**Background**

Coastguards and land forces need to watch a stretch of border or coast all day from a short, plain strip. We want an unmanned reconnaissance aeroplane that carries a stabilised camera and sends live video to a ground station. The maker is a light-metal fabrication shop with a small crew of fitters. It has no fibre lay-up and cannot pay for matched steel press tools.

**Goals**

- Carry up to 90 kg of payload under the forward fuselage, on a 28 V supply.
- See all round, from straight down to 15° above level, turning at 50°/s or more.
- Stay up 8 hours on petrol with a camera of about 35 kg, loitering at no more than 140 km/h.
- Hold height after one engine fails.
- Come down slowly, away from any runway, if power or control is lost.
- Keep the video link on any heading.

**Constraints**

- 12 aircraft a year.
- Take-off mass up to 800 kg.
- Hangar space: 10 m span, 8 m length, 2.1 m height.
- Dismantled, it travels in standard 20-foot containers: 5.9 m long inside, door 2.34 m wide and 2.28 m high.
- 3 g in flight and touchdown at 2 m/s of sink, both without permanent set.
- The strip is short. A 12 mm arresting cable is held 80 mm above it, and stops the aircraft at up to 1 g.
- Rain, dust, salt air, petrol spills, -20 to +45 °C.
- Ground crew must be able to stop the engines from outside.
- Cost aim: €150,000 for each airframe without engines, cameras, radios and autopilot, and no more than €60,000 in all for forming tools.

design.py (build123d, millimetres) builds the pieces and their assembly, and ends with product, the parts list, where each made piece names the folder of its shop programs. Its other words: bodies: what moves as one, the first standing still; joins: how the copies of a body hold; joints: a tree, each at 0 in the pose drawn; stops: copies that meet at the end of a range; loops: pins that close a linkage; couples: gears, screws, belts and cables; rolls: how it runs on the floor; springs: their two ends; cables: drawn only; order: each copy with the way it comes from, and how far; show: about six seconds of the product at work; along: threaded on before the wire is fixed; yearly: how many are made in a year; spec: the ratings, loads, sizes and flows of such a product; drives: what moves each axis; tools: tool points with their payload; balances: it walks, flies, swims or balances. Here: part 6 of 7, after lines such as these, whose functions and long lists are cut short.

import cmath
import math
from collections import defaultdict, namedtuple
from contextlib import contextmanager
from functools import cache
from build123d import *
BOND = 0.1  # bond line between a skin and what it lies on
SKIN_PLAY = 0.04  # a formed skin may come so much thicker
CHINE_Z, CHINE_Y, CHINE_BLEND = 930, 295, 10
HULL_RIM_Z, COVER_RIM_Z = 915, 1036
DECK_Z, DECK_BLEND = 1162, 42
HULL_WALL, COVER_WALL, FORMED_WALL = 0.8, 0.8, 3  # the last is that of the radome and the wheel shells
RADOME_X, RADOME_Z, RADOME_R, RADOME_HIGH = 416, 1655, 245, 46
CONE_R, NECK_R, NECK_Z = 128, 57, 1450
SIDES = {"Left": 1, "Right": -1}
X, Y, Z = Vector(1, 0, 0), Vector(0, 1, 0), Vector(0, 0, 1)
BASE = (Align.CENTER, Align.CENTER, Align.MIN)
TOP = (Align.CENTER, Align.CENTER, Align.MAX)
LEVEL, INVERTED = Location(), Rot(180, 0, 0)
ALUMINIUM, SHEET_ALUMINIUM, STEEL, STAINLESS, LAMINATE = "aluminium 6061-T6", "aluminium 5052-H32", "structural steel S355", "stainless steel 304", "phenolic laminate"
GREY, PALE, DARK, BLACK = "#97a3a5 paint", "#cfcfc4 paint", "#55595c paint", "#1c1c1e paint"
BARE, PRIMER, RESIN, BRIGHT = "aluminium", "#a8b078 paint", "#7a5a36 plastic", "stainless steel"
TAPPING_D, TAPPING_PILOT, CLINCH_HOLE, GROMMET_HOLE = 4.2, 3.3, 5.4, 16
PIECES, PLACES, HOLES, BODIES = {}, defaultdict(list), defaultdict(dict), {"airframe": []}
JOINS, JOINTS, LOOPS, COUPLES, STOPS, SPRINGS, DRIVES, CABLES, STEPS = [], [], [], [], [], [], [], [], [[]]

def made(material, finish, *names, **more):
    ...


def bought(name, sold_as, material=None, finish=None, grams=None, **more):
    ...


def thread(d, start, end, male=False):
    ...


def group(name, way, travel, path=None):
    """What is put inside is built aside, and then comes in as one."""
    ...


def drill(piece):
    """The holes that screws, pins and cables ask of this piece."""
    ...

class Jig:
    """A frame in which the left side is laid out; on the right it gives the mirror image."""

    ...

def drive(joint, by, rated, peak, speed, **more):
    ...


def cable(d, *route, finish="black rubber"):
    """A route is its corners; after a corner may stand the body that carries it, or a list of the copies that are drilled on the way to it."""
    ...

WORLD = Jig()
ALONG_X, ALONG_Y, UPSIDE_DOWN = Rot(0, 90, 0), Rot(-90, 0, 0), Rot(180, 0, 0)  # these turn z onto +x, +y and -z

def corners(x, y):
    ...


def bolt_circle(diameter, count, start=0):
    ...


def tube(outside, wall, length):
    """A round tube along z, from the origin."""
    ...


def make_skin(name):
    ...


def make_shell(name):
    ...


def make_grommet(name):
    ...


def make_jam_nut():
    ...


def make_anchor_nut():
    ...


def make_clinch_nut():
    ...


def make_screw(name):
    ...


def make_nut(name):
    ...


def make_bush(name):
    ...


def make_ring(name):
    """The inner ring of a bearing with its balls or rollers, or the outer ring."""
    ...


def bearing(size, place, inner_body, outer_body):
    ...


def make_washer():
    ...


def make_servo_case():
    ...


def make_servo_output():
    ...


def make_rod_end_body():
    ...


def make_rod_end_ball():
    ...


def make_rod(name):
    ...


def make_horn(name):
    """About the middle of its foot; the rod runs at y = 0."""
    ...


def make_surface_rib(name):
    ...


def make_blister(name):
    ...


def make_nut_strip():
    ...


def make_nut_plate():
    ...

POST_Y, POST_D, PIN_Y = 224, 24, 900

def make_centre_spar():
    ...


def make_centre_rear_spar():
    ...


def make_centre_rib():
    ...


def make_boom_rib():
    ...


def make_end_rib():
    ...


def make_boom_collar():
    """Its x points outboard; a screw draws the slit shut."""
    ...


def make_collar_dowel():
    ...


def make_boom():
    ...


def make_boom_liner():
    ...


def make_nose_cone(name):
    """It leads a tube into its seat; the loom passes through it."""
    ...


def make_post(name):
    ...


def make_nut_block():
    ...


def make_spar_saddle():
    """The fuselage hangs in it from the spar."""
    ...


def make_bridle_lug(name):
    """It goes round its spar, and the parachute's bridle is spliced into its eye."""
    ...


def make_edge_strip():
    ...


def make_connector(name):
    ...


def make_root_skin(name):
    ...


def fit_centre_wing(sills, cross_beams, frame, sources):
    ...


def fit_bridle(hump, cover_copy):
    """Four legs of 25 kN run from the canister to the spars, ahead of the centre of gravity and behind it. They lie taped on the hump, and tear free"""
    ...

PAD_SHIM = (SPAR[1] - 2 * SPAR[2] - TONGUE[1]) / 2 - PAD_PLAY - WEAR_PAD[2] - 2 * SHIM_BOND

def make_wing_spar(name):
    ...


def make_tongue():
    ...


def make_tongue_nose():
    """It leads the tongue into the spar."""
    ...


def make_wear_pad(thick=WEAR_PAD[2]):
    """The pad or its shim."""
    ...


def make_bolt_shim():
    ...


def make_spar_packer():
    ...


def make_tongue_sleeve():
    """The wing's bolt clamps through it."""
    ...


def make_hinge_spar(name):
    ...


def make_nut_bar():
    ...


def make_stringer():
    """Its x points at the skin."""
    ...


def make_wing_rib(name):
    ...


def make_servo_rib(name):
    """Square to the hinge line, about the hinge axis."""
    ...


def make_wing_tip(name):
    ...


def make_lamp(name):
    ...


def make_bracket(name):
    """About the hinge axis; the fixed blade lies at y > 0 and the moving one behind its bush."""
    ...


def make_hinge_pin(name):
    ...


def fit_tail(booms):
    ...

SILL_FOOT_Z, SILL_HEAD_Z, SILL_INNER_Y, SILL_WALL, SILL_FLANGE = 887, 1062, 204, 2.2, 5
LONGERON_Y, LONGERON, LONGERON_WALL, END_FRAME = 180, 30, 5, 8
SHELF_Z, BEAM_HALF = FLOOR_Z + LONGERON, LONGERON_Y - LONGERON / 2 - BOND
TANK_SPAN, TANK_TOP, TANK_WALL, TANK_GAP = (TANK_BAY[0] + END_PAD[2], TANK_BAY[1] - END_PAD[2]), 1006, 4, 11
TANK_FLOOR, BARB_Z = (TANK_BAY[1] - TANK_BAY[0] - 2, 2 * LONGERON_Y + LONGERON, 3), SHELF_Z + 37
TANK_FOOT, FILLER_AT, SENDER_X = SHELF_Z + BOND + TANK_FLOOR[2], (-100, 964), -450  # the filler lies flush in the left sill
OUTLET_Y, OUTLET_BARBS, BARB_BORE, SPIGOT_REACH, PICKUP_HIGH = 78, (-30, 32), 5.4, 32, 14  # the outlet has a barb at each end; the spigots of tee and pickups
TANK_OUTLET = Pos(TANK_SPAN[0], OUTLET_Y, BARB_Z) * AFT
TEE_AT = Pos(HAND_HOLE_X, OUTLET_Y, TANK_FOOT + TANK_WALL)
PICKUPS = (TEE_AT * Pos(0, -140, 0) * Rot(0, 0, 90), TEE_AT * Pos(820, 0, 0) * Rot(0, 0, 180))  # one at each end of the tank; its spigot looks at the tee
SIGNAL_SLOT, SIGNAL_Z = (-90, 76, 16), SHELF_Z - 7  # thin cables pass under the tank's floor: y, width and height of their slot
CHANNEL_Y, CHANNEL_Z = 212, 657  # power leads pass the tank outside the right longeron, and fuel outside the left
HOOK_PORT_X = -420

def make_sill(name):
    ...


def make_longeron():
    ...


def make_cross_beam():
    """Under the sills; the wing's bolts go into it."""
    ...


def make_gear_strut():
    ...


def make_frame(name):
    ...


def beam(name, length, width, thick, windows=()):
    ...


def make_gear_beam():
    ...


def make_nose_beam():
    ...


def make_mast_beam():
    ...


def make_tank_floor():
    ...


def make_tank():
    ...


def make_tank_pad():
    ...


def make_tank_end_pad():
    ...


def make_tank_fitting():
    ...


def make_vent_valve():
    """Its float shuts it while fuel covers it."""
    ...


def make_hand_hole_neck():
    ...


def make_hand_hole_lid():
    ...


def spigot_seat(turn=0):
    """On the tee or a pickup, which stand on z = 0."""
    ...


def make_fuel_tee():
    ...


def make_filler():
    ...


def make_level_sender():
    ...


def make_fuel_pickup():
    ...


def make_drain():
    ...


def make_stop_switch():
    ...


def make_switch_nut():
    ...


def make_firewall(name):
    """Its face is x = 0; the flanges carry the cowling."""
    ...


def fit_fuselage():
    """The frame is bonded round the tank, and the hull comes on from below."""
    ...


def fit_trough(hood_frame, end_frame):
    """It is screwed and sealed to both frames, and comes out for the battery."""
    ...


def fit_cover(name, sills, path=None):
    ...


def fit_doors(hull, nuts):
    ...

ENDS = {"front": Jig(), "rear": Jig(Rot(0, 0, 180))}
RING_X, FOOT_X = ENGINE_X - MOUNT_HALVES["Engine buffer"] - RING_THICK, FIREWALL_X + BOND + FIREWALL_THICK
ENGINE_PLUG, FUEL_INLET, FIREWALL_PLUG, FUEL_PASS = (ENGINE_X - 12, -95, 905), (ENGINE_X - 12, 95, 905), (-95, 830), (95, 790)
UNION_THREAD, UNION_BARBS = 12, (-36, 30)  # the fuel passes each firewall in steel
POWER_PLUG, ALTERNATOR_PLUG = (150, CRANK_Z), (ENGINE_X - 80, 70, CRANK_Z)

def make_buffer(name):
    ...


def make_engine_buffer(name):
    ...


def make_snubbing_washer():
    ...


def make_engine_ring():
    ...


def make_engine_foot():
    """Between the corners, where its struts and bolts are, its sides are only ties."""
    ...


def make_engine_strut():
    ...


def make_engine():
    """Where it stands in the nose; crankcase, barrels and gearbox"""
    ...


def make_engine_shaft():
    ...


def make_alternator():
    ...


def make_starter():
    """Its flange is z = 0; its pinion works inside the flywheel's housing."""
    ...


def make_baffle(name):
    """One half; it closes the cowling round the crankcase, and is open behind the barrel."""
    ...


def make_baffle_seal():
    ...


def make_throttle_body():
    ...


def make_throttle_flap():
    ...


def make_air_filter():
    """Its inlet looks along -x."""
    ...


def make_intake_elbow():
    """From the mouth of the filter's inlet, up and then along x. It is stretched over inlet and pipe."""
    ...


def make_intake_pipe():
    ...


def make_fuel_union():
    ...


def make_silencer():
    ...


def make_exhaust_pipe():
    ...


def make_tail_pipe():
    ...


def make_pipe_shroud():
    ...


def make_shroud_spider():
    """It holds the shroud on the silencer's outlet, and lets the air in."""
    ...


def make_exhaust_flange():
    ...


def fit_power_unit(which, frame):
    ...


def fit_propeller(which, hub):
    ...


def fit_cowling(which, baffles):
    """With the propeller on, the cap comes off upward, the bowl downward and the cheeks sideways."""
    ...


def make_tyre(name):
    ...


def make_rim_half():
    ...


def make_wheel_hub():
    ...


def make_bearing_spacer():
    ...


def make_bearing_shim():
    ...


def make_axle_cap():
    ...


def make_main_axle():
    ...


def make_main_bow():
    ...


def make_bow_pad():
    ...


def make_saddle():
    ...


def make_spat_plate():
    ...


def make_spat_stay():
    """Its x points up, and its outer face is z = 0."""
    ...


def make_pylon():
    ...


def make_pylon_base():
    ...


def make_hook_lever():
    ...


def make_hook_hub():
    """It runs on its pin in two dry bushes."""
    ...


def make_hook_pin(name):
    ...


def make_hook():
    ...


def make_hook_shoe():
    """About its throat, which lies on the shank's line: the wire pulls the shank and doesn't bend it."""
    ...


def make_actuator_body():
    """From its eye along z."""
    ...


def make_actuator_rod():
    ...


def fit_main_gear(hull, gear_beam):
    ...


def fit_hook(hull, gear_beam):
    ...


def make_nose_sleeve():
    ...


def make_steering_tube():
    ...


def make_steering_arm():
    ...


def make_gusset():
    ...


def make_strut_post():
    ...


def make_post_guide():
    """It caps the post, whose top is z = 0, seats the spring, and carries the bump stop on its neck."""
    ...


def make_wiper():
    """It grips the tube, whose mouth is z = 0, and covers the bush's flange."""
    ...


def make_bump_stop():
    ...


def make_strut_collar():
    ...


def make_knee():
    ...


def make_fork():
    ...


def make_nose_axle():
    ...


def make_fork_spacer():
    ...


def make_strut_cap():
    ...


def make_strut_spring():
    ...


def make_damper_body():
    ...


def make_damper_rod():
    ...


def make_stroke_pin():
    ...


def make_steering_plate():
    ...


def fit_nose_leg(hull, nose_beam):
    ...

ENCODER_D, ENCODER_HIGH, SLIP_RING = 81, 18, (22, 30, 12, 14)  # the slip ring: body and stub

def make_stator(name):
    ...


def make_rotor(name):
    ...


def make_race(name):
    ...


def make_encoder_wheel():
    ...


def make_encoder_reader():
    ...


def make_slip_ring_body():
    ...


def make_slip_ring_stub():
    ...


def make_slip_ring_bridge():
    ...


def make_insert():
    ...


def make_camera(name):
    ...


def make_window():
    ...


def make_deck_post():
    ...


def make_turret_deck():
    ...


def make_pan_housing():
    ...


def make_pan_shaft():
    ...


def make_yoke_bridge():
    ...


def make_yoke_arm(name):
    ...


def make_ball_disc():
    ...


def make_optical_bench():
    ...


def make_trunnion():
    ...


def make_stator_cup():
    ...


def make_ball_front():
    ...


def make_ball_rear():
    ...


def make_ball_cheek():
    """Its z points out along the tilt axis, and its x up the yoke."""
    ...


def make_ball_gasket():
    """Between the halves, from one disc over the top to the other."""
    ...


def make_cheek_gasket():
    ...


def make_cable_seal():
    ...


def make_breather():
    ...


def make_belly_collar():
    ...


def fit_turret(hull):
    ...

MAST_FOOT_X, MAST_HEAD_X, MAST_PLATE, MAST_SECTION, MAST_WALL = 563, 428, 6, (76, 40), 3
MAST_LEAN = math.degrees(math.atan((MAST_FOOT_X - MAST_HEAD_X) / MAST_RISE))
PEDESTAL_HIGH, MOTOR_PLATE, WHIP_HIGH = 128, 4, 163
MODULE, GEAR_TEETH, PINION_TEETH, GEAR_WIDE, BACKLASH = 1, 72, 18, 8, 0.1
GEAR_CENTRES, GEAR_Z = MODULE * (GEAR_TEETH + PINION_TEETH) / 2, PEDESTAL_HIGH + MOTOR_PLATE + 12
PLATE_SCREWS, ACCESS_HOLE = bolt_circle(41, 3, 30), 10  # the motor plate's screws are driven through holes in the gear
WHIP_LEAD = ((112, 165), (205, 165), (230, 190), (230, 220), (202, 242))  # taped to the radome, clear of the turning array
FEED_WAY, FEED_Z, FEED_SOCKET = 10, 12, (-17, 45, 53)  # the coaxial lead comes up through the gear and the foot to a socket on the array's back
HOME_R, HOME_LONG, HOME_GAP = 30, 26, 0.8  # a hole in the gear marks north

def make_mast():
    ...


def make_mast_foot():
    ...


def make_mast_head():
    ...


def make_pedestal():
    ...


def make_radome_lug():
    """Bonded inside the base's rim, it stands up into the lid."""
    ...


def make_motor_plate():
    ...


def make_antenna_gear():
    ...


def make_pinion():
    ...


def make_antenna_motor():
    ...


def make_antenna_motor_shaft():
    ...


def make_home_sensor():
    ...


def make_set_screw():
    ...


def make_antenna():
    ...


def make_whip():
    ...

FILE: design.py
def fit_mast(deck, mast_beam):
    neck, dome = Jig(Pos(RADOME_X, 0, NECK_Z)), Jig(Pos(RADOME_X, 0, RADOME_Z))
    gear_place, shaft_place = Pos(0, 0, GEAR_Z), Pos(GEAR_CENTRES, 0, PEDESTAL_HIGH)
    with group("mast", Z, 40):
        foot = WORLD.fit("Mast foot", Pos(MAST_FOOT_X, 0, DECK_Z))
        mast = WORLD.fit("Mast", Location((MAST_FOOT_X, 0, DECK_Z + MAST_PLATE), (0, -MAST_LEAN, 0)), Z, 20, weld=foot)
        head = neck.fit("Mast head", way=Z, travel=20, weld=mast)
        pedestal = neck.fit("Pedestal", way=Z, travel=20)
        neck.screws("Cap screw", 5, 12, [at * Pos(0, 0, 6) for at in bolt_circle(74, 4, 45)], [pedestal], head)
        cone = dome.fit("Radome base", INVERTED, Z, 160, glue=head)
        capsule = Pos(0, 0, PEDESTAL_HIGH - 22) * UPSIDE_DOWN
        slip = neck.unit([("Slip ring body", capsule, "airframe"), ("Slip ring stub", capsule, "antenna")], Z, 80)
        moving = neck.of("antenna")
        with group("antenna drive", Z, 100):  # the gear lies on its face, and a sleeve presses each bearing on by its inner ring; the plate is then captive
            gear = moving.fit("Antenna gear", gear_place, glue=slip[1])
            with group("antenna motor", -Z, 50):
                plate = neck.fit("Motor plate", Pos(0, 0, PEDESTAL_HIGH))
                half_tooth = Rot(0, 0, 180 / PINION_TEETH)
                motor = neck.unit([("Antenna motor", shaft_place, "airframe"), ("Antenna motor shaft", shaft_place * half_tooth, "antenna pinion")], -Z, 40)
                neck.screws("Button screw", 3, 8, [shaft_place * Pos(0, y, MOTOR_PLATE) for y in (-10.5, 10.5)], [plate], motor[0], grip=MOTOR_PLATE)
                turning = neck.of("antenna pinion") * Pos(GEAR_CENTRES, 0, GEAR_Z) * half_tooth
                pinion = turning.fit("Pinion", way=Z, travel=30)
                turning.hole(pinion, Pos(7, 0, -4) * ALONG_X, 4, 7, "tap")
                turning.fit("Set screw", Pos(7.5, 0, -4) * ALONG_X, X, 10)
                home = Pos(0, HOME_R, GEAR_Z - HOME_GAP)
                neck.hole(plate, home, 5, HOME_LONG, "tap")
                neck.fit("Home sensor", home, -Z, 30)
            rings = [neck.unit(bearing("6804", Pos(0, 0, PEDESTAL_HIGH - z), "antenna", "airframe"), -Z, 30) for z in (7, 14)]
            JOINS.extend([gear, inner, "press"] for inner, _ in rings)
        JOINS.extend([[slip[0], pedestal, "glue"], *([outer, pedestal, "glue"] for _, outer in rings)])  # thin outer rings are set in retaining compound
        plate_top, gear_top = PEDESTAL_HIGH + MOTOR_PLATE, GEAR_Z + GEAR_WIDE
        for at in PLATE_SCREWS:
            moving.hole(gear, at * Pos(0, 0, gear_top), ACCESS_HOLE, GEAR_WIDE + 2)
        neck.screws("Button screw", 4, 12, [at * Pos(0, 0, plate_top) for at in PLATE_SCREWS], [plate], pedestal, access=gear_top - plate_top)
        moving.hole(gear, Pos(0, HOME_R, GEAR_Z + GEAR_WIDE), 5, GEAR_WIDE + 2)
        array = moving.fit("Antenna", gear_place * Pos(0, 0, GEAR_WIDE), Z, 20)
        moving.screws("Button screw", 4, 10, [gear_place * Pos(x, 0, GEAR_WIDE + 5) for x in (-21, 21)], [array], gear)
        (x, y, z), foot_of = FEED_SOCKET, moving * gear_place * Pos(0, 0, GEAR_WIDE)
        feed = [neck(capsule * Pos(0, 0, -SLIP_RING[3])).position, *(foot_of.point(spot) for spot in ((0, 0, FEED_Z), (0, y - 15, FEED_Z), (x - 14, y, FEED_Z), (x - 14, y, z), FEED_SOCKET))]
        cable(3, *(item for spot in feed for item in (spot, "antenna")))
        turns = [Rot(0, 0, 45 + 90 * k) for k in range(4)]
        lugs = dome.fit_all("Radome lug", turns, Z, 30, glue=cone)
        lid = dome.shell("Radome top", 60)
        for turn, lug in zip(turns, lugs):
            dome.screws("Tapping screw", TAPPING_D, 13, [turn * Location((RADOME_R + SKIN_PLAY, 0, 0), (0, -4, 0)) * Pos(0, 0, 6) * ALONG_X], [lid], lug)
        crown = Pos(0, 0, RADOME_HIGH + 3)
        dome.hole(lid, crown, 10.5, 6)
        dome.fit("Whip", crown, Z, 20, glue=lid)
    WORLD.screws("Button screw", 6, 20, [Pos(MAST_FOOT_X + x, y, DECK_Z + MAST_PLATE) for x, y in corners(32, 42)], [foot, deck], mast_beam, singly=True)
    neck.hinge("antenna", "airframe", (0, 0, GEAR_Z), Z)
    neck.hinge("antenna pinion", "airframe", (GEAR_CENTRES, 0, GEAR_Z), Z)
    COUPLES.append({"follows": "antenna pinion", "drive": "antenna", "ratio": -GEAR_TEETH / PINION_TEETH, "between": [pinion, gear]})
    drive("antenna", motor, 1, 2, 60)
    rise = lambda y: [Vector(MAST_FOOT_X, y, 1090), Vector(MAST_FOOT_X, y, DECK_Z + MAST_PLATE), [deck, mast_beam], neck.point(MAST_HEAD_X - RADOME_X - 4, y, -MAST_PLATE)]
    inside = lambda y: [neck.point(0, y, 24), neck.point(40, y, 24), [pedestal]]
    return ([*rise(0), neck.point(0, 0, 40), neck.point(0, 0, PEDESTAL_HIGH - 22 - SLIP_RING[1])],
            [*rise(6), *inside(6), neck.point(GEAR_CENTRES, 6, PEDESTAL_HIGH - 78)],
            [*rise(6), *inside(6), neck.point(36, HOME_R, 50), neck.point(0, HOME_R, 80), neck(home * Pos(0, 0, -HOME_LONG)).position],
            [*rise(-6), *inside(-6), neck.point(52, -30, 40), *(neck.point(x, -30, z) for x, z in WHIP_LEAD), dome.point(5, 0, RADOME_HIGH - 3)])


# ---------------------------------------------------------------- avionics, supply and fuel
TRAY_THICK, UPPER_TRAY_Z, TRAY_POST = 3, COVER_RIM_Z, (16, 5, 70)
TRAYS = {"Lower tray": (880, 496, 392, SHELF_Z), "Upper tray": (880, 496, 480, UPPER_TRAY_Z), "Battery tray": (1240, 170, 392, SHELF_Z + TRAY_POST[2]),
         "Pump tray": (-1242, 320, 392, SHELF_Z), "Parachute tray": (-1232, 340, 480, UPPER_TRAY_Z)}  # x, length, width, z
Case = namedtuple("Case", "sold_as size grams finish socket_z aft forward pitch", defaults=(32,))  # aft and forward: its sockets at each end
BARB_UP = BARB_Z - SHELF_Z - TRAY_THICK
UNITS = {"Flight computer": Case("two-lane flight computer with two banks of five servo outputs and a data bus, 28 V 60 W", (230, 190, 100), 8500, DARK, 45,
                                 ("right wing", "fuselage", "left wing"), ("lane a", "lane b", "left servos", "right servos", "data")),
         "Main radio": Case("C-band data link transceiver, 28 V 110 W", (200, 190, 100), 7500, DARK, 45, ("antenna", "antenna drive"), ("data", "video", "supply")),
         "Backup radio": Case("UHF command radio and transponder, 28 V 45 W", (200, 190, 80), 5000, DARK, 34, (), ("whip", "data", "supply")),
         "Attitude unit": Case("inertial unit with satellite receiver, 28 V 20 W", (170, 150, 100), 4500, "#b06020 paint", 34, (), ("data", "antenna")),
         "Payload interface": Case("turret controller with two motor drivers of 12 A and video encoder, 28 V", (220, 130, 110), 5500, DARK, 80, ("slip ring", "pan"), ("supply", "data", "video")),
         "Engine controller": Case("ignition and injection controller with throttle and starter outputs, 28 V 4 A", (160, 130, 50), 1400, BLACK, 28, ("supply", "data", "engine"), ()),
         "Battery": Case("sealed lead-acid aircraft battery 24 V 18 Ah, with a 60 A breaker to the bus and a 150 A fuse to each starter", (240, 165, 180), 16000, "#2a2a30 plastic", 120,
                         ("rear starter",), ("front starter", "bus")),
         "Fuel pump": Case("electric petrol pump with regulator, 28 V 2 A, 3 bar, 60 l/h", (130, 56, 56), 750, BARE, BARB_UP, ("outlet",), ("inlet",)),
         "Fuel strainer": Case("fuel collector of 1.4 l with strainer, water trap, air bleed and shut-off valve", (110, 130, 130), 750, BARE, BARB_UP, ("rear", "front"), ("inlet",), 76),
         "Parachute": Case("recovery parachute for 730 kg in its canister, with an electrically fired ejector of 5 kN", (290, 320, 215), 22000, "#c8632a paint", 45, ("release",), ())}
LOADS = {"Lower tray": (("Payload interface", -135, -85, 0), ("Engine controller", 165, -95, 0)),
         "Upper tray": (("Flight computer", -125, -105, 0), ("Main radio", -140, 105, 0), ("Backup radio", 145, 105, 0), ("Attitude unit", 160, -105, 0)),
         "Battery tray": (("Battery", 0, 0, 90),), "Parachute tray": (("Parachute", 10, 0, 0),),
         "Pump tray": (("Engine controller", -50, -95, 180), ("Fuel pump", -55, 40, 0), ("Fuel pump", -55, 116, 0), ("Fuel strainer", 95, 78, 0))}  # unit, x, y, turn
BOARD, BOARD_AT, BOARD_THICK, BOARD_HOLES, STANDOFF = (260, 130), (60, 85), 2, corners(124, 59) + [(x, -27) for x in (-60, 0, 60)], 10
FLANGE, FLANGE_THICK, PLUG_ROOM, TRAY_SLOT, SATELLITE_AT, SATELLITE = 14, 4, 48, (44, 166), (1020, -15), (60, 12)
TRAY_SLOTS = [(x + UNITS[name].size[0] / 2 + PLUG_ROOM, y) for name, x, y, _ in LOADS["Upper tray"][:2]]  # cables come up through them with their plugs on
made(SHEET_ALUMINIUM, BARE, *TRAYS)
made(ALUMINIUM, BARE, "Tray post")
made("PA12", "#303030 plastic", "Tray edging")
made("FR4", "#1d6b3a plastic", "Power board")
bought("Standoff", f"hexagon spacer M3 x {STANDOFF}, tapped through", "brass", "brass", 2, threads=[thread(3, Z * 0, Z * STANDOFF)])
bought("Satellite antenna", "flush active GNSS patch antenna 60 x 12, with adhesive flange", "ABS", GREY, 60)
for name, case in UNITS.items():
    bought(name, case.sold_as, "aluminium", case.finish, case.grams)


@cache
def make_tray(name):
    _, long, wide, _ = TRAYS[name]
    windows = [(x, y, *[size - 70 for size in UNITS[unit].size[:2]][::-1 if turn == 90 else 1]) for unit, x, y, turn in LOADS[name] if UNITS[unit].size[1] > 100]
    return beam(name, long, wide, TRAY_THICK, [(*spot, *TRAY_SLOT) for spot in TRAY_SLOTS] if name == "Upper tray" else windows)


@cache
def make_tray_post():
    with BuildPart() as post:
        add(tube(*TRAY_POST))
    return post.part


@cache
def make_tray_edging():
    """It lines a slot in the upper tray."""
    with BuildPart() as edging:
        for grow, amount, mode in ((4, 2, Mode.ADD), (-0.2, -TRAY_THICK - 2, Mode.ADD), (-2.2, 8, Mode.SUBTRACT)):
            with BuildSketch():
                RectangleRounded(*(size + 2 * grow for size in TRAY_SLOT), 15 + grow)
            extrude(amount=amount, both=mode is Mode.SUBTRACT, mode=mode)
    return edging.part


@cache
def make_satellite_antenna():
    """Its face, z = 0, lies flush in the metal cover"""
    with BuildPart() as antenna:
        Cylinder(SATELLITE[0] / 2, SATELLITE[1], align=BASE)
        fillet(antenna.edges().sort_by(Axis.Z)[-1], 3)
        with Locations((0, 0, COVER_WALL + BOND)):
            Cylinder(SATELLITE[0] / 2 + 10, 2, align=BASE)
    return antenna.part


def sockets_of(name):
    """The mouth of each socket or hose barb; its z points out."""
    case = UNITS[name]
    return {socket: Pos(way * case.size[0] / 2, (k - (len(row) - 1) / 2) * case.pitch, case.socket_z) * Rot(0, 90 * way, 0) for way, row in ((-1, case.aft), (1, case.forward)) for k, socket in enumerate(row)}


@cache
def make_unit(name):
    """A case with a flange at each end, for screws from above; the electronics have cooling ribs."""
    long, wide, high = UNITS[name].size
    with BuildPart() as case:
        Box(long - 2 * FLANGE, wide, high, align=BASE)
        fillet(case.edges().filter_by(Axis.Z), 6)
        Box(long, wide, FLANGE_THICK, align=BASE)
        if "28 V" in UNITS[name].sold_as and wide > 100:
            with Locations((0, 0, high)):
                with GridLocations(0, 16, 1, wide // 16 - 1):
                    Box(long - 60, 9, 12, mode=Mode.SUBTRACT)
        with Locations(*sockets_of(name).values()):
            Cylinder(3.5 if name.startswith("Fuel") else 11, FLANGE, align=TOP)
        drill(name)
    return case.part


@cache
def make_power_board():
    with BuildPart() as board:
        Box(*BOARD, BOARD_THICK, align=BASE)
        with Locations(*BOARD_HOLES):
            Hole(1.6)
    return board.part


@cache
def make_standoff():
    with BuildPart() as standoff:
        with BuildSketch():
            RegularPolygon(2.75, 6, major_radius=False)
            Circle(1.5, mode=Mode.SUBTRACT)
        extrude(amount=STANDOFF)
    return standoff.part


def fit_tray(name, rails):
    """Gives the sockets of each of its units."""
    x, long, _, z = TRAYS[name]
    jig, sockets, raised = Jig(Pos(x, 0, z)), [], name == "Battery tray"
    fixings = [[Pos(way * (long / 2 - 12), side * (POST_Y if z == UPPER_TRAY_Z else LONGERON_Y), 0) for way in (-1, 1)] for side in SIDES.values()]
    if raised:
        jig.fit_all("Tray post", [at * UPSIDE_DOWN for row in fixings for at in row], Z, 20)
    with group(name, Z, 650, [[0, 0, 20], [14, 0, 0], [0, 0, 630]] if name == "Pump tray" else None):  # that one passes the fuel union
        tray = jig.fit(name)
        for unit_name, u, v, turn in LOADS[name]:
            (length, width, _), place = UNITS[unit_name].size, Location((u, v, 0), (0, 0, turn))
            feet = [place * Pos(a, b, 0) for a, b in corners((length - FLANGE) / 2, width / 2 - 10)]
            jig.clinch_nuts([foot * UPSIDE_DOWN for foot in feet], tray)
            case = jig.fit(unit_name, place * Pos(0, 0, TRAY_THICK), Z, 20)
            jig.screws("Button screw", 4, 10, [foot * Pos(0, 0, TRAY_THICK + FLANGE_THICK) for foot in feet], [case])
            sockets.append({socket: case.place * at for socket, at in sockets_of(unit_name).items()})
        if name == "Upper tray":
            jig.fit_all("Tray edging", [Pos(*spot, TRAY_THICK) for spot in TRAY_SLOTS], Z, 10, glue=tray)
        if name == "Lower tray":
            seats = [Pos(BOARD_AT[0] + a, BOARD_AT[1] + b, 0) for a, b in BOARD_HOLES]
            jig.fit_all("Standoff", [seat * Pos(0, 0, TRAY_THICK) for seat in seats], Z, 20)
            jig.screws("Button screw", 3, 8, [seat * UPSIDE_DOWN for seat in seats], [tray])
            jig.fit("Power board", Pos(*BOARD_AT, TRAY_THICK + STANDOFF), Z, 20)
            jig.screws("Cap screw", 3, 6, [seat * Pos(0, 0, TRAY_THICK + STANDOFF + BOARD_THICK) for seat in seats], [])
    for row, rail in zip(fixings, rails):
        jig.screws(*(("Cap screw", 5, 80) if raised else ("Button screw", 5, 10)), [at * Pos(0, 0, TRAY_THICK) for at in row], [tray], rail)
    return sockets


# ---------------------------------------------------------------- looms and hoses in the fuselage
SOURCES, RAILS = ("battery", "front alternator", "rear alternator", "right stop switch"), ("lane a", "lane b", "radio", "left servos", "right servos", "payload", "front engine", "rear engine")
TERMINALS = {name: (-105 + k * pitch, y) for y, pitch, names in ((-50, 60, SOURCES), (52, 30, RAILS)) for k, name in enumerate(names)}  # on the power board
TERMINALS["left stop switch"] = (105, -50)
LOOM_HIGH, HOSE_D, FORE_X, AFT_X = 900, 11, 100, -1065  # 1/4 inch hose; looms go down ahead of the tank and come up behind it
FIRE_SLEEVE_D = 16  # silicone on glass braid, over the hose in each engine's bay


def hose(*route):
    cable(HOSE_D, *route, finish="#b0562a rubber")


def from_board(terminal, z):
    x, y = (a + b for a, b in zip(BOARD_AT, TERMINALS[terminal]))
    return [Vector(TRAYS["Lower tray"][0] + x, y, high) for high in (SHELF_Z + TRAY_THICK + STANDOFF + BOARD_THICK, z)]


def out_of(socket, z=None, room=PLUG_ROOM):
    """Straight out of a socket, and then up or down to that height."""
    corner = (socket * Pos(0, 0, room)).position
    return [socket.position, corner, *([Vector(corner.X, corner.Y, z)] if z else [])]


def into(*lead, **more):
    return out_of(*lead, **more)[::-1]


def past_tank(y, z, front=FORE_X, rear=AFT_X, high=LOOM_HIGH):
    """Down to the floor, aft under the tank, and up again."""
    return [Vector(front, y, high), Vector(front, y, z), Vector(rear, y, z), Vector(rear, y, high)]


def fit_looms(frame, trays, turret, mast, hook, steering):
    (interface, front_engine), (computer, main, backup, attitude), (battery,), (rear_engine, *pumps, collector), (canister,) = (trays[name] for name in TRAYS)
    hull, tank_frame = frame["hull"], frame["frames"]["Tank front frame"]
    plug, power = ({which: [end.point(FOOT_X - run, *spot) for run in (75, 16)] for which, end in ENDS.items()} for spot in (FIREWALL_PLUG, POWER_PLUG))
    lanes_y = [SIGNAL_SLOT[0] + 12 * k - 30 for k in range(6)]
    signal = lambda lane: past_tank(lanes_y[lane], SIGNAL_Z)
    # supply: twin cables of 10 mm2 to the starters, of 6 mm2 from the sources, and of 4 mm2 to the servos and the payload
    cable(11, *from_board("battery", 985), *into(battery["bus"], 985))
    cable(11, *from_board("front alternator", 960), Vector(1310, POWER_PLUG[0], 960), *power["front"])
    cable(11, *from_board("rear alternator", 850), *past_tank(-8 - CHANNEL_Y, CHANNEL_Z + 3, 1000, -1100, 850), *power["rear"])
    cable(13, *out_of(battery["front starter"], room=65), *power["front"])
    cable(13, battery["rear starter"].position, *past_tank(4 - CHANNEL_Y, CHANNEL_Z - 8, TRAYS["Battery tray"][0], -1140, battery["rear starter"].position.Z), *power["rear"])
    for hand, side in SIDES.items():
        cable(5, *from_board(f"{hand.lower()} stop switch", 940), *into(frame["switches"][side] * UPSIDE_DOWN, 940))
    for rail, d, z in (("lane a", 6, 870), ("lane b", 6, 885), ("left servos", 9, 920), ("right servos", 9, 940)):
        cable(d, *from_board(rail, z), *into(computer[rail], z))
    for rail, socket, d, z in (("lane b", backup, 5, 1005), ("payload", interface, 9, 825), ("front engine", front_engine, 5, 770)):
        cable(d, *from_board(rail, z), *into(socket["supply"], z))
    cable(5, *from_board("radio", 900), *into(main["supply"], 1000))
    cable(5, *from_board("rear engine", LOOM_HIGH), *signal(0), *into(rear_engine["supply"], LOOM_HIGH))
    for lane, rail, pump in ((2, "rear engine", pumps[0]), (3, "front engine", pumps[1])):
        top = pump["inlet"].position + Vector(-40, 0, UNITS["Fuel pump"].size[2] - BARB_UP)
        cable(4, *from_board(rail, LOOM_HIGH), *signal(lane), Vector(top.X, top.Y, LOOM_HIGH), top)
    # the data bus, the video and the satellite signal
    for unit, z in ((attitude, 1015), (backup, 1015), (main, 1015), (interface, 970), (front_engine, 970)):
        cable(4, *out_of(computer["data"], z), *into(unit["data"], z))
    cable(4, *out_of(computer["data"], LOOM_HIGH), *signal(1), *into(rear_engine["data"], LOOM_HIGH))
    cable(4, *out_of(interface["video"], 955), *into(main["video"], 955))
    (x, y), z = SATELLITE_AT, DECK_Z - COVER_WALL - SATELLITE[1] / 2
    lead = out_of(attitude["antenna"])
    cable(3, *lead, *(Vector(u, y, v) for u, v in ((lead[1].X, lead[1].Z), (x + 80, lead[1].Z), (x + 80, z), (x + SATELLITE[0] / 2, z))))
    # what the controllers drive and read
    cable(6, *out_of(front_engine["engine"], 950), Vector(plug["front"][0].X, FIREWALL_PLUG[0], 950), *plug["front"])
    cable(6, *out_of(rear_engine["engine"], FIREWALL_PLUG[1]), *plug["rear"])
    cable(5, *out_of(computer["fuselage"], 830), Vector(1110, 0, 830), Vector(1110, 0, steering.Z + 23), steering + Z * 23, steering)
    down = out_of(computer["fuselage"], LOOM_HIGH)
    cable(4, *down, *signal(4), *into(canister["release"], LOOM_HIGH, room=42))
    cable(5, *down, *signal(5)[:2], Vector(-340, lanes_y[5], SIGNAL_Z), Vector(HOOK_PORT_X, 0, SIGNAL_Z), Vector(HOOK_PORT_X, 0, hook.Z), hook, "hook actuator")
    z = TANK_TOP + 37
    cable(4, *out_of(computer["fuselage"]), Vector(480, 0, z), Vector(SENDER_X, 0, z), [tank_frame], Vector(SENDER_X, 0, TANK_TOP + 18))
    feed, reader, motor = turret
    cable(8, *feed, *into(interface["slip ring"], feed[-1].Z))
    cable(5, *motor, feed[-1] + Y * 40, *into(interface["pan"], feed[-1].Z))
    cable(3, reader.position, (reader * Pos(40, 0, 0)).position, *into(interface["pan"], reader.position.Z))
    whip = out_of(backup["whip"])
    for run, lead in zip(mast, (out_of(main["antenna"]), out_of(main["antenna drive"]), out_of(main["antenna drive"]), [*whip, Vector(whip[1].X, 0, whip[1].Z)])):
        cable(4, *lead, Vector(run[0].X, run[0].Y, lead[0].Z), *run[1:])
    # fuel: a pickup at each end of the tank, the tee, the outlet, the collector, a pump for each engine, and a steel union in each firewall
    inside, outside = ((TANK_OUTLET * Pos(0, 0, z)).position for z in OUTLET_BARBS)
    spigot = lambda place, turn=0: (place * spigot_seat(turn) * Pos(0, 0, SPIGOT_REACH)).position
    for pickup, turn in zip(PICKUPS, (-90, 0)):
        hose(spigot(pickup), spigot(TEE_AT, turn))
    hose(spigot(TEE_AT, 180), spigot(TEE_AT, 180) - X * 18, inside + X * 18, inside)
    hose(outside, collector["inlet"].position)
    for pump, which in zip(pumps, ("rear", "front")):
        hose(collector[which].position, pump["inlet"].position)
    to_engine = lambda which: [ENDS[which].point(x, *spot) for x, spot in ((1365, FUEL_PASS), (FOOT_X + UNION_BARBS[0], FUEL_PASS))]
    z = FUEL_PASS[1]
    hose(*out_of(pumps[0]["outlet"], z, 40), Vector(-1290, 20, z), Vector(-1290, -FUEL_PASS[0], z), *to_engine("rear"))
    hose(*out_of(pumps[1]["outlet"], z, 40), *past_tank(CHANNEL_Y, CHANNEL_Z, 1290, -1300, z)[::-1], *to_engine("front"))
    for end in ENDS.values():
        route = (FOOT_X + UNION_BARBS[1], *FUEL_PASS), (1490, *FUEL_PASS), (1580, *FUEL_INLET[1:]), FUEL_INLET
        cable(FIRE_SLEEVE_D, *(end.point(spot) for spot in route), finish="#d0501e rubber")
    return {side: out_of(computer[f"{hand.lower()} wing"]) for hand, side in SIDES.items()}


# ---------------------------------------------------------------- the aeroplane, in the order of work
def fit_aeroplane():
    frame = fit_fuselage()
    hull, sills = frame["hull"], frame["sills"]
    fit_main_gear(hull, frame["gear beam"])
    hook = fit_hook(hull, frame["gear beam"])
    steering = fit_nose_leg(hull, frame["nose beam"])
    power_units = {which: fit_power_unit(which, frame["ends"][which]) for which in ENDS}
    turret = fit_turret(hull)
    trays = {name: fit_tray(name, sills.values() if z == UPPER_TRAY_Z else frame["longerons"]) for name, (*_, z) in TRAYS.items()}
    fit_trough(frame["frames"]["Hood frame"], frame["ends"]["front"])
    mast = fit_mast(fit_cover("Mast deck", sills), frame["mast beam"])
    wing_looms = fit_looms(frame, trays, turret, mast, hook, steering)
    booms, hump = fit_centre_wing(sills, frame["cross_beams"], frame["frames"]["Tank front frame"], wing_looms)
    fit_tail(booms)
    for which, (baffles, hub) in power_units.items():
        fit_propeller(which, hub)
        fit_cowling(which, baffles)
    fit_cover("Payload cover", sills, [[0, 0, SILL_HEAD_Z - COVER_RIM_Z + 1], [0, 2 * CHINE_Y, 0]])  # up, and out sideways under the mast
    for name in ("Avionics cover", "Hood"):
        fit_cover(name, sills)
    fit_bridle(hump, fit_cover("Parachute cover", sills))
    fit_doors(hull, frame["door nuts"])


def both(surface, left, right):
    return {f"left {surface}": left, f"right {surface}": right}


def running(turns, throttle):
    return {f"{which} {part}": value for which in ENDS for part, value in (("propeller", 360 * turns), ("throttle", throttle))}


fit_aeroplane()

if __name__ == "__main__":
    assembly = Compound(children=[
        *[at * make_longeron() for at in PLACES["Longeron"]],  # Longeron
        *[at * make_gear_beam() for at in PLACES["Gear beam"]],  # Gear beam
        *[at * make_nose_beam() for at in PLACES["Nose beam"]],  # Nose beam
        *[at * make_tank_floor() for at in PLACES["Tank floor"]],  # Tank floor
        *[at * make_tank() for at in PLACES["Tank"]],  # Tank
        *[at * make_fuel_pickup() for at in PLACES["Fuel pickup"]],  # Fuel pickup
        *[at * make_tank_fitting() for at in PLACES["Tank fitting"]],  # Tank fitting
        *[at * make_vent_valve() for at in PLACES["Vent valve"]],  # Vent valve
        *[at * make_hand_hole_neck() for at in PLACES["Hand hole neck"]],  # Hand hole neck
        *[at * make_hand_hole_lid() for at in PLACES["Hand hole lid"]],  # Hand hole lid
        *[at * make_fuel_tee() for at in PLACES["Fuel tee"]],  # Fuel tee
        *[at * make_tank_end_pad() for at in PLACES["Tank end pad"]],  # Tank end pad
        *[at * make_filler() for at in PLACES["Filler"]],  # Filler
        *[at * make_level_sender() for at in PLACES["Level sender"]],  # Level sender
        *[at * make_frame("Tank rear frame") for at in PLACES["Tank rear frame"]],  # Tank rear frame
        *[at * make_frame("Tank front frame") for at in PLACES["Tank front frame"]],  # Tank front frame
        *[at * make_gear_strut() for at in PLACES["Gear strut"]],  # Gear strut
        *[at * make_deck_post() for at in PLACES["Deck post"]],  # Deck post
        *[at * make_frame("Mast frame") for at in PLACES["Mast frame"]],  # Mast frame
        *[at * make_mast_beam() for at in PLACES["Mast beam"]],  # Mast beam
        *[at * make_frame("Hood frame") for at in PLACES["Hood frame"]],  # Hood frame
        *[at * make_frame("End frame") for at in PLACES["End frame"]],  # End frame
        *[at * make_sill("Left sill") for at in PLACES["Left sill"]],  # Left sill
        *[at * make_cross_beam() for at in PLACES["Cross beam"]],  # Cross beam
        *[at * make_tank_pad() for at in PLACES["Tank pad"]],  # Tank pad
        *[at * make_sill("Right sill") for at in PLACES["Right sill"]],  # Right sill
        *[at * make_skin("Hull") for at in PLACES["Hull"]],  # Hull
        *[at * make_nut_plate() for at in PLACES["Nut plate"]],  # Nut plate
        *[at * make_drain() for at in PLACES["Drain"]],  # Drain
        *[at * make_grommet("Grommet") for at in PLACES["Grommet"]],  # Grommet
        *[at * make_stop_switch() for at in PLACES["Stop switch"]],  # Stop switch
        *[at * make_switch_nut() for at in PLACES["Switch nut"]],  # Switch nut
        *[at * make_bow_pad() for at in PLACES["Bow pad"]],  # Bow pad
        *[at * make_main_bow() for at in PLACES["Main bow"]],  # Main bow
        *[at * make_saddle() for at in PLACES["Saddle"]],  # Saddle
        *[at * make_screw("Cap screw M12x60") for at in PLACES["Cap screw M12x60"]],  # Cap screw M12x60
        *[at * make_screw("Cap screw M12x70") for at in PLACES["Cap screw M12x70"]],  # Cap screw M12x70
        *[at * make_main_axle() for at in PLACES["Main axle"]],  # Main axle
        *[at * make_screw("Cap screw M8x30") for at in PLACES["Cap screw M8x30"]],  # Cap screw M8x30
        *[at * make_wheel_hub() for at in PLACES["Wheel hub"]],  # Wheel hub
        *[at * make_ring("Bearing 32005 inner ring") for at in PLACES["Bearing 32005 inner ring"]],  # Bearing 32005 inner ring
        *[at * make_ring("Bearing 32005 outer ring") for at in PLACES["Bearing 32005 outer ring"]],  # Bearing 32005 outer ring
        *[at * make_bearing_spacer() for at in PLACES["Bearing spacer"]],  # Bearing spacer
        *[at * make_bearing_shim() for at in PLACES["Bearing shim"]],  # Bearing shim
        *[at * make_rim_half() for at in PLACES["Rim half"]],  # Rim half
        *[at * make_tyre("Main tyre") for at in PLACES["Main tyre"]],  # Main tyre
        *[at * make_screw("Cap screw M6x25") for at in PLACES["Cap screw M6x25"]],  # Cap screw M6x25
        *[at * make_axle_cap() for at in PLACES["Axle cap"]],  # Axle cap
        *[at * make_spat_stay() for at in PLACES["Spat stay"]],  # Spat stay
        *[at * make_clinch_nut() for at in PLACES["Clinch nut"]],  # Clinch nut
        *[at * make_shell("Left spat") for at in PLACES["Left spat"]],  # Left spat
        *[at * make_spat_plate() for at in PLACES["Spat plate"]],  # Spat plate
        *[at * make_screw("Cap screw M6x30") for at in PLACES["Cap screw M6x30"]],  # Cap screw M6x30
        *[at * make_screw("Button screw M4x8") for at in PLACES["Button screw M4x8"]],  # Button screw M4x8
        *[at * make_shell("Right spat") for at in PLACES["Right spat"]],  # Right spat
        *[at * make_hook_lever() for at in PLACES["Hook lever"]],  # Hook lever
        *[at * make_hook_hub() for at in PLACES["Hook hub"]],  # Hook hub
        *[at * make_hook_pin("Hook pin") for at in PLACES["Hook pin"]],  # Hook pin
        *[at * make_hook_pin("Clevis pin") for at in PLACES["Clevis pin"]],  # Clevis pin
        *[at * make_hook() for at in PLACES["Hook"]],  # Hook
        *[at * make_hook_shoe() for at in PLACES["Hook shoe"]],  # Hook shoe
        *[at * make_actuator_body() for at in PLACES["Actuator body"]],  # Actuator body
        *[at * make_actuator_rod() for at in PLACES["Actuator rod"]],  # Actuator rod
        *[at * make_nut("Nut M8") for at in PLACES["Nut M8"]],  # Nut M8
        *[at * make_pylon_base() for at in PLACES["Pylon base"]],  # Pylon base
        *[at * make_pylon() for at in PLACES["Pylon"]],  # Pylon
        *[at * make_nut("Nut M10") for at in PLACES["Nut M10"]],  # Nut M10
        *[at * make_nose_sleeve() for at in PLACES["Nose sleeve"]],  # Nose sleeve
        *[at * make_bush("Bush 50") for at in PLACES["Bush 50"]],  # Bush 50
        *[at * make_screw("Button screw M8x25") for at in PLACES["Button screw M8x25"]],  # Button screw M8x25
        *[at * make_steering_tube() for at in PLACES["Steering tube"]],  # Steering tube
        *[at * make_steering_arm() for at in PLACES["Steering arm"]],  # Steering arm
        *[at * make_gusset() for at in PLACES["Gusset"]],  # Gusset
        *[at * make_strut_post() for at in PLACES["Strut post"]],  # Strut post
        *[at * make_bush("Bush 38") for at in PLACES["Bush 38"]],  # Bush 38
        *[at * make_wiper() for at in PLACES["Wiper"]],  # Wiper
        *[at * make_post_guide() for at in PLACES["Post guide"]],  # Post guide
        *[at * make_bump_stop() for at in PLACES["Bump stop"]],  # Bump stop
        *[at * make_strut_collar() for at in PLACES["Strut collar"]],  # Strut collar
        *[at * make_knee() for at in PLACES["Knee"]],  # Knee
        *[at * make_fork() for at in PLACES["Fork"]],  # Fork

        *[at * make_tyre("Nose tyre") for at in PLACES["Nose tyre"]],  # Nose tyre
        *[at * make_nose_axle() for at in PLACES["Nose axle"]],  # Nose axle
        *[at * make_fork_spacer() for at in PLACES["Fork spacer"]],  # Fork spacer
        *[at * make_stroke_pin() for at in PLACES["Stroke pin"]],  # Stroke pin
        *[at * make_damper_body() for at in PLACES["Damper body"]],  # Damper body
        *[at * make_damper_rod() for at in PLACES["Damper rod"]],  # Damper rod
        *[at * make_strut_spring() for at in PLACES["Strut spring"]],  # Strut spring
        *[at * make_strut_cap() for at in PLACES["Strut cap"]],  # Strut cap
        *[at * make_steering_plate() for at in PLACES["Steering plate"]],  # Steering plate
        *[at * make_servo_case() for at in PLACES["Servo case"]],  # Servo case
        *[at * make_servo_output() for at in PLACES["Servo output"]],  # Servo output
        *[at * make_screw("Button screw M5x14") for at in PLACES["Button screw M5x14"]],  # Button screw M5x14
        *[at * make_rod("Short rod") for at in PLACES["Short rod"]],  # Short rod
        *[at * make_jam_nut() for at in PLACES["Jam nut"]],  # Jam nut
        *[at * make_rod_end_body() for at in PLACES["Rod end body"]],  # Rod end body
        *[at * make_rod_end_ball() for at in PLACES["Rod end ball"]],  # Rod end ball
        *[at * make_washer() for at in PLACES["Washer"]],  # Washer
        *[at * make_firewall("Front firewall") for at in PLACES["Front firewall"]],  # Front firewall
        *[at * make_connector("Bulkhead connector") for at in PLACES["Bulkhead connector"]],  # Bulkhead connector
        *[at * make_connector("Power connector") for at in PLACES["Power connector"]],  # Power connector
        *[at * make_engine() for at in PLACES["Engine"]],  # Engine
        *[at * make_engine_shaft() for at in PLACES["Engine shaft"]],  # Engine shaft
        *[at * make_starter() for at in PLACES["Starter"]],  # Starter
        *[at * make_screw("Cap screw M8x25") for at in PLACES["Cap screw M8x25"]],  # Cap screw M8x25
        *[at * make_baffle("Front baffle") for at in PLACES["Front baffle"]],  # Front baffle
        *[at * make_baffle("Baffle") for at in PLACES["Baffle"]],  # Baffle
        *[at * make_baffle_seal() for at in PLACES["Baffle seal"]],  # Baffle seal
        *[at * make_grommet("Starter grommet") for at in PLACES["Starter grommet"]],  # Starter grommet
        *[at * make_grommet("Blind grommet") for at in PLACES["Blind grommet"]],  # Blind grommet
        *[at * make_screw("Cap screw M4x30") for at in PLACES["Cap screw M4x30"]],  # Cap screw M4x30
        *[at * make_alternator() for at in PLACES["Alternator"]],  # Alternator
        *[at * make_throttle_body() for at in PLACES["Throttle body"]],  # Throttle body
        *[at * make_throttle_flap() for at in PLACES["Throttle flap"]],  # Throttle flap
        *[at * make_air_filter() for at in PLACES["Air filter"]],  # Air filter
        *[at * make_intake_elbow() for at in PLACES["Intake elbow"]],  # Intake elbow
        *[at * make_intake_pipe() for at in PLACES["Intake pipe"]],  # Intake pipe
        *[at * make_fuel_union() for at in PLACES["Fuel union"]],  # Fuel union
        *[at * make_silencer() for at in PLACES["Silencer"]],  # Silencer
        *[at * make_exhaust_pipe() for at in PLACES["Exhaust pipe"]],  # Exhaust pipe
        *[at * make_tail_pipe() for at in PLACES["Tail pipe"]],  # Tail pipe
        *[at * make_shroud_spider() for at in PLACES["Shroud spider"]],  # Shroud spider
        *[at * make_pipe_shroud() for at in PLACES["Pipe shroud"]],  # Pipe shroud
        *[at * make_exhaust_flange() for at in PLACES["Exhaust flange"]],  # Exhaust flange
        *[at * make_engine_buffer("Engine buffer") for at in PLACES["Engine buffer"]],  # Engine buffer
        *[at * make_engine_foot() for at in PLACES["Engine foot"]],  # Engine foot
        *[at * make_engine_strut() for at in PLACES["Engine strut"]],  # Engine strut
        *[at * make_engine_ring() for at in PLACES["Engine ring"]],  # Engine ring
        *[at * make_engine_buffer("Rebound buffer") for at in PLACES["Rebound buffer"]],  # Rebound buffer
        *[at * make_snubbing_washer() for at in PLACES["Snubbing washer"]],  # Snubbing washer
        *[at * make_screw("Cap screw M10x80") for at in PLACES["Cap screw M10x80"]],  # Cap screw M10x80
        *[at * make_screw("Cap screw M10x30") for at in PLACES["Cap screw M10x30"]],  # Cap screw M10x30
        *[at * make_firewall("Firewall") for at in PLACES["Firewall"]],  # Firewall
        *[at * make_buffer("Deck buffer") for at in PLACES["Deck buffer"]],  # Deck buffer
        *[at * make_turret_deck() for at in PLACES["Turret deck"]],  # Turret deck
        *[at * make_belly_collar() for at in PLACES["Belly collar"]],  # Belly collar
        *[at * make_pan_housing() for at in PLACES["Pan housing"]],  # Pan housing
        *[at * make_race("Pan outer race") for at in PLACES["Pan outer race"]],  # Pan outer race
        *[at * make_race("Pan inner race") for at in PLACES["Pan inner race"]],  # Pan inner race
        *[at * make_screw("Cap screw M5x20") for at in PLACES["Cap screw M5x20"]],  # Cap screw M5x20
        *[at * make_pan_shaft() for at in PLACES["Pan shaft"]],  # Pan shaft
        *[at * make_yoke_bridge() for at in PLACES["Yoke bridge"]],  # Yoke bridge
        *[at * make_screw("Cap screw M5x30") for at in PLACES["Cap screw M5x30"]],  # Cap screw M5x30
        *[at * make_stator("Pan stator") for at in PLACES["Pan stator"]],  # Pan stator
        *[at * make_rotor("Pan rotor") for at in PLACES["Pan rotor"]],  # Pan rotor
        *[at * make_optical_bench() for at in PLACES["Optical bench"]],  # Optical bench
        *[at * make_camera("Thermal imager") for at in PLACES["Thermal imager"]],  # Thermal imager
        *[at * make_camera("Day camera") for at in PLACES["Day camera"]],  # Day camera
        *[at * make_ball_disc() for at in PLACES["Ball disc"]],  # Ball disc
        *[at * make_trunnion() for at in PLACES["Trunnion"]],  # Trunnion
        *[at * make_screw("Button screw M4x10") for at in PLACES["Button screw M4x10"]],  # Button screw M4x10
        *[at * make_ball_front() for at in PLACES["Ball front"]],  # Ball front
        *[at * make_window() for at in PLACES["Window"]],  # Window
        *[at * make_ball_rear() for at in PLACES["Ball rear"]],  # Ball rear
        *[at * make_yoke_arm("Left yoke arm") for at in PLACES["Left yoke arm"]],  # Left yoke arm
        *[at * make_ring("Bearing 6808 inner ring") for at in PLACES["Bearing 6808 inner ring"]],  # Bearing 6808 inner ring
        *[at * make_ring("Bearing 6808 outer ring") for at in PLACES["Bearing 6808 outer ring"]],  # Bearing 6808 outer ring
        *[at * make_stator_cup() for at in PLACES["Stator cup"]],  # Stator cup
        *[at * make_screw("Button screw M4x12") for at in PLACES["Button screw M4x12"]],  # Button screw M4x12
        *[at * make_stator("Tilt stator") for at in PLACES["Tilt stator"]],  # Tilt stator
        *[at * make_rotor("Tilt rotor") for at in PLACES["Tilt rotor"]],  # Tilt rotor
        *[at * make_ball_cheek() for at in PLACES["Ball cheek"]],  # Ball cheek
        *[at * make_ball_gasket() for at in PLACES["Ball gasket"]],  # Ball gasket
        *[at * make_cheek_gasket() for at in PLACES["Cheek gasket"]],  # Cheek gasket
        *[at * make_cable_seal() for at in PLACES["Cable seal"]],  # Cable seal
        *[at * make_breather() for at in PLACES["Breather"]],  # Breather
        *[at * make_yoke_arm("Right yoke arm") for at in PLACES["Right yoke arm"]],  # Right yoke arm
        *[at * make_encoder_wheel() for at in PLACES["Encoder wheel"]],  # Encoder wheel
        *[at * make_encoder_reader() for at in PLACES["Encoder reader"]],  # Encoder reader
        *[at * make_screw("Cap screw M3x16") for at in PLACES["Cap screw M3x16"]],  # Cap screw M3x16
        *[at * make_screw("Cap screw M4x20") for at in PLACES["Cap screw M4x20"]],  # Cap screw M4x20
        *[at * make_slip_ring_body() for at in PLACES["Slip ring body"]],  # Slip ring body
        *[at * make_slip_ring_stub() for at in PLACES["Slip ring stub"]],  # Slip ring stub
        *[at * make_slip_ring_bridge() for at in PLACES["Slip ring bridge"]],  # Slip ring bridge
        *[at * make_insert() for at in PLACES["Insert"]],  # Insert
        *[at * make_tray("Lower tray") for at in PLACES["Lower tray"]],  # Lower tray
        *[at * make_unit("Payload interface") for at in PLACES["Payload interface"]],  # Payload interface
        *[at * make_unit("Engine controller") for at in PLACES["Engine controller"]],  # Engine controller
        *[at * make_standoff() for at in PLACES["Standoff"]],  # Standoff
        *[at * make_power_board() for at in PLACES["Power board"]],  # Power board
        *[at * make_screw("Cap screw M3x6") for at in PLACES["Cap screw M3x6"]],  # Cap screw M3x6
        *[at * make_screw("Button screw M5x10") for at in PLACES["Button screw M5x10"]],  # Button screw M5x10
        *[at * make_tray("Upper tray") for at in PLACES["Upper tray"]],  # Upper tray
        *[at * make_unit("Flight computer") for at in PLACES["Flight computer"]],  # Flight computer
        *[at * make_unit("Main radio") for at in PLACES["Main radio"]],  # Main radio
        *[at * make_unit("Backup radio") for at in PLACES["Backup radio"]],  # Backup radio
        *[at * make_unit("Attitude unit") for at in PLACES["Attitude unit"]],  # Attitude unit
        *[at * make_tray_edging() for at in PLACES["Tray edging"]],  # Tray edging
        *[at * make_tray_post() for at in PLACES["Tray post"]],  # Tray post
        *[at * make_tray("Battery tray") for at in PLACES["Battery tray"]],  # Battery tray
        *[at * make_unit("Battery") for at in PLACES["Battery"]],  # Battery
        *[at * make_screw("Cap screw M5x80") for at in PLACES["Cap screw M5x80"]],  # Cap screw M5x80
        *[at * make_tray("Pump tray") for at in PLACES["Pump tray"]],  # Pump tray
        *[at * make_unit("Fuel pump") for at in PLACES["Fuel pump"]],  # Fuel pump
        *[at * make_unit("Fuel strainer") for at in PLACES["Fuel strainer"]],  # Fuel strainer
        *[at * make_tray("Parachute tray") for at in PLACES["Parachute tray"]],  # Parachute tray
        *[at * make_unit("Parachute") for at in PLACES["Parachute"]],  # Parachute
        *[at * make_skin("Mast deck") for at in PLACES["Mast deck"]],  # Mast deck
        *[at * make_mast_foot() for at in PLACES["Mast foot"]],  # Mast foot
        *[at * make_mast() for at in PLACES["Mast"]],  # Mast
        *[at * make_mast_head() for at in PLACES["Mast head"]],  # Mast head
        *[at * make_pedestal() for at in PLACES["Pedestal"]],  # Pedestal
        *[at * make_screw("Cap screw M5x12") for at in PLACES["Cap screw M5x12"]],  # Cap screw M5x12
        *[at * make_shell("Radome base") for at in PLACES["Radome base"]],  # Radome base
        *[at * make_ring("Bearing 6804 inner ring") for at in PLACES["Bearing 6804 inner ring"]],  # Bearing 6804 inner ring
        *[at * make_ring("Bearing 6804 outer ring") for at in PLACES["Bearing 6804 outer ring"]],  # Bearing 6804 outer ring
        *[at * make_motor_plate() for at in PLACES["Motor plate"]],  # Motor plate
        *[at * make_antenna_motor() for at in PLACES["Antenna motor"]],  # Antenna motor
        *[at * make_antenna_motor_shaft() for at in PLACES["Antenna motor shaft"]],  # Antenna motor shaft
        *[at * make_screw("Button screw M3x8") for at in PLACES["Button screw M3x8"]],  # Button screw M3x8
        *[at * make_pinion() for at in PLACES["Pinion"]],  # Pinion
        *[at * make_set_screw() for at in PLACES["Set screw"]],  # Set screw
        *[at * make_home_sensor() for at in PLACES["Home sensor"]],  # Home sensor
        *[at * make_antenna_gear() for at in PLACES["Antenna gear"]],  # Antenna gear
        *[at * make_antenna() for at in PLACES["Antenna"]],  # Antenna
        *[at * make_radome_lug() for at in PLACES["Radome lug"]],  # Radome lug
        *[at * make_shell("Radome top") for at in PLACES["Radome top"]],  # Radome top
        *[at * make_screw("Tapping screw 4.2x13") for at in PLACES["Tapping screw 4.2x13"]],  # Tapping screw 4.2x13
        *[at * make_whip() for at in PLACES["Whip"]],  # Whip
        *[at * make_screw("Button screw M6x20") for at in PLACES["Button screw M6x20"]],  # Button screw M6x20
        *[at * make_centre_spar() for at in PLACES["Centre spar"]],  # Centre spar
        *[at * make_bridle_lug("Front bridle lug") for at in PLACES["Front bridle lug"]],  # Front bridle lug
        *[at * make_spar_saddle() for at in PLACES["Spar saddle"]],  # Spar saddle
        *[at * make_centre_rib() for at in PLACES["Centre rib"]],  # Centre rib
        *[at * make_centre_rear_spar() for at in PLACES["Centre rear spar"]],  # Centre rear spar
        *[at * make_bridle_lug("Rear bridle lug") for at in PLACES["Rear bridle lug"]],  # Rear bridle lug
        *[at * make_boom_rib() for at in PLACES["Boom rib"]],  # Boom rib
        *[at * make_boom_collar() for at in PLACES["Boom collar"]],  # Boom collar
        *[at * make_collar_dowel() for at in PLACES["Collar dowel"]],  # Collar dowel
        *[at * make_end_rib() for at in PLACES["End rib"]],  # End rib
        *[at * make_nut_block() for at in PLACES["Nut block"]],  # Nut block
        *[at * make_skin("Centre lower skin") for at in PLACES["Centre lower skin"]],  # Centre lower skin
        *[at * make_edge_strip() for at in PLACES["Edge strip"]],  # Edge strip
        *[at * make_shell("Hump skin") for at in PLACES["Hump skin"]],  # Hump skin
        *[at * make_root_skin("Left root skin") for at in PLACES["Left root skin"]],  # Left root skin
        *[at * make_post("Saddle post") for at in PLACES["Saddle post"]],  # Saddle post
        *[at * make_post("Wing post") for at in PLACES["Wing post"]],  # Wing post
        *[at * make_root_skin("Right root skin") for at in PLACES["Right root skin"]],  # Right root skin
        *[at * make_screw("Cap screw M10x90") for at in PLACES["Cap screw M10x90"]],  # Cap screw M10x90
        *[at * make_boom() for at in PLACES["Boom"]],  # Boom
        *[at * make_boom_liner() for at in PLACES["Boom liner"]],  # Boom liner
        *[at * make_nose_cone("Boom nose") for at in PLACES["Boom nose"]],  # Boom nose
        *[at * make_screw("Cap screw M8x80") for at in PLACES["Cap screw M8x80"]],  # Cap screw M8x80
        *[at * make_screw("Cap screw M8x110") for at in PLACES["Cap screw M8x110"]],  # Cap screw M8x110
        *[at * make_wing_spar("Left wing spar") for at in PLACES["Left wing spar"]],  # Left wing spar
        *[at * make_wing_rib("Wing rib 1") for at in PLACES["Wing rib 1"]],  # Wing rib 1
        *[at * make_wing_rib("Wing rib 2") for at in PLACES["Wing rib 2"]],  # Wing rib 2
        *[at * make_wing_rib("Wing rib 3") for at in PLACES["Wing rib 3"]],  # Wing rib 3
        *[at * make_wing_rib("Wing rib 4") for at in PLACES["Wing rib 4"]],  # Wing rib 4
        *[at * make_wing_rib("Wing rib 5") for at in PLACES["Wing rib 5"]],  # Wing rib 5
        *[at * make_wing_rib("Wing rib 6") for at in PLACES["Wing rib 6"]],  # Wing rib 6
        *[at * make_wing_rib("Wing rib 7") for at in PLACES["Wing rib 7"]],  # Wing rib 7
        *[at * make_wing_rib("Wing rib 8") for at in PLACES["Wing rib 8"]],  # Wing rib 8
        *[at * make_wing_rib("Wing rib 9") for at in PLACES["Wing rib 9"]],  # Wing rib 9
        *[at * make_wing_rib("Wing rib 10") for at in PLACES["Wing rib 10"]],  # Wing rib 10
        *[at * make_tongue() for at in PLACES["Tongue"]],  # Tongue
        *[at * make_tongue_sleeve() for at in PLACES["Tongue sleeve"]],  # Tongue sleeve
        *[at * make_tongue_nose() for at in PLACES["Tongue nose"]],  # Tongue nose
        *[at * make_wear_pad() for at in PLACES["Wear pad"]],  # Wear pad
        *[at * make_wear_pad(PAD_SHIM) for at in PLACES["Pad shim"]],  # Pad shim
        *[at * make_bolt_shim() for at in PLACES["Bolt shim"]],  # Bolt shim
        *[at * make_spar_packer() for at in PLACES["Spar packer"]],  # Spar packer
        *[at * make_nut_bar() for at in PLACES["Nut bar"]],  # Nut bar
        *[at * make_stringer() for at in PLACES["Stringer"]],  # Stringer
        *[at * make_hinge_spar("Left hinge spar") for at in PLACES["Left hinge spar"]],  # Left hinge spar
        *[at * make_servo_rib("Flap servo rib") for at in PLACES["Flap servo rib"]],  # Flap servo rib
        *[at * make_servo_rib("Aileron servo rib") for at in PLACES["Aileron servo rib"]],  # Aileron servo rib
        *[at * make_skin("Left lower skin") for at in PLACES["Left lower skin"]],  # Left lower skin
        *[at * make_nut_strip() for at in PLACES["Nut strip"]],  # Nut strip
        *[at * make_skin("Left upper skin") for at in PLACES["Left upper skin"]],  # Left upper skin
        *[at * make_anchor_nut() for at in PLACES["Long anchor nut"]],  # Long anchor nut
        *[at * make_wing_tip("Left wing tip") for at in PLACES["Left wing tip"]],  # Left wing tip
        *[at * make_lamp("Red lamp") for at in PLACES["Red lamp"]],  # Red lamp
        *[at * make_bracket("Left fixed bracket") for at in PLACES["Left fixed bracket"]],  # Left fixed bracket
        *[at * make_skin("Left flap") for at in PLACES["Left flap"]],  # Left flap
        *[at * make_surface_rib("Flap root rib") for at in PLACES["Flap root rib"]],  # Flap root rib
        *[at * make_surface_rib("Flap tip rib") for at in PLACES["Flap tip rib"]],  # Flap tip rib
        *[at * make_surface_rib("Flap root hard point") for at in PLACES["Flap root hard point"]],  # Flap root hard point
        *[at * make_bracket("Left moving bracket") for at in PLACES["Left moving bracket"]],  # Left moving bracket
        *[at * make_bush("Bush 6") for at in PLACES["Bush 6"]],  # Bush 6
        *[at * make_surface_rib("Flap middle hard point") for at in PLACES["Flap middle hard point"]],  # Flap middle hard point
        *[at * make_surface_rib("Flap tip hard point") for at in PLACES["Flap tip hard point"]],  # Flap tip hard point
        *[at * make_surface_rib("Flap horn hard point") for at in PLACES["Flap horn hard point"]],  # Flap horn hard point
        *[at * make_horn("Left horn") for at in PLACES["Left horn"]],  # Left horn
        *[at * make_screw("Button screw M6x16") for at in PLACES["Button screw M6x16"]],  # Button screw M6x16
        *[at * make_hinge_pin("Sliding pin") for at in PLACES["Sliding pin"]],  # Sliding pin
        *[at * make_nut("Nut M5") for at in PLACES["Nut M5"]],  # Nut M5
        *[at * make_hinge_pin("Hinge pin") for at in PLACES["Hinge pin"]],  # Hinge pin
        *[at * make_rod("Long rod") for at in PLACES["Long rod"]],  # Long rod
        *[at * make_nut("Nut M6") for at in PLACES["Nut M6"]],  # Nut M6
        *[at * make_blister("Wing blister") for at in PLACES["Wing blister"]],  # Wing blister
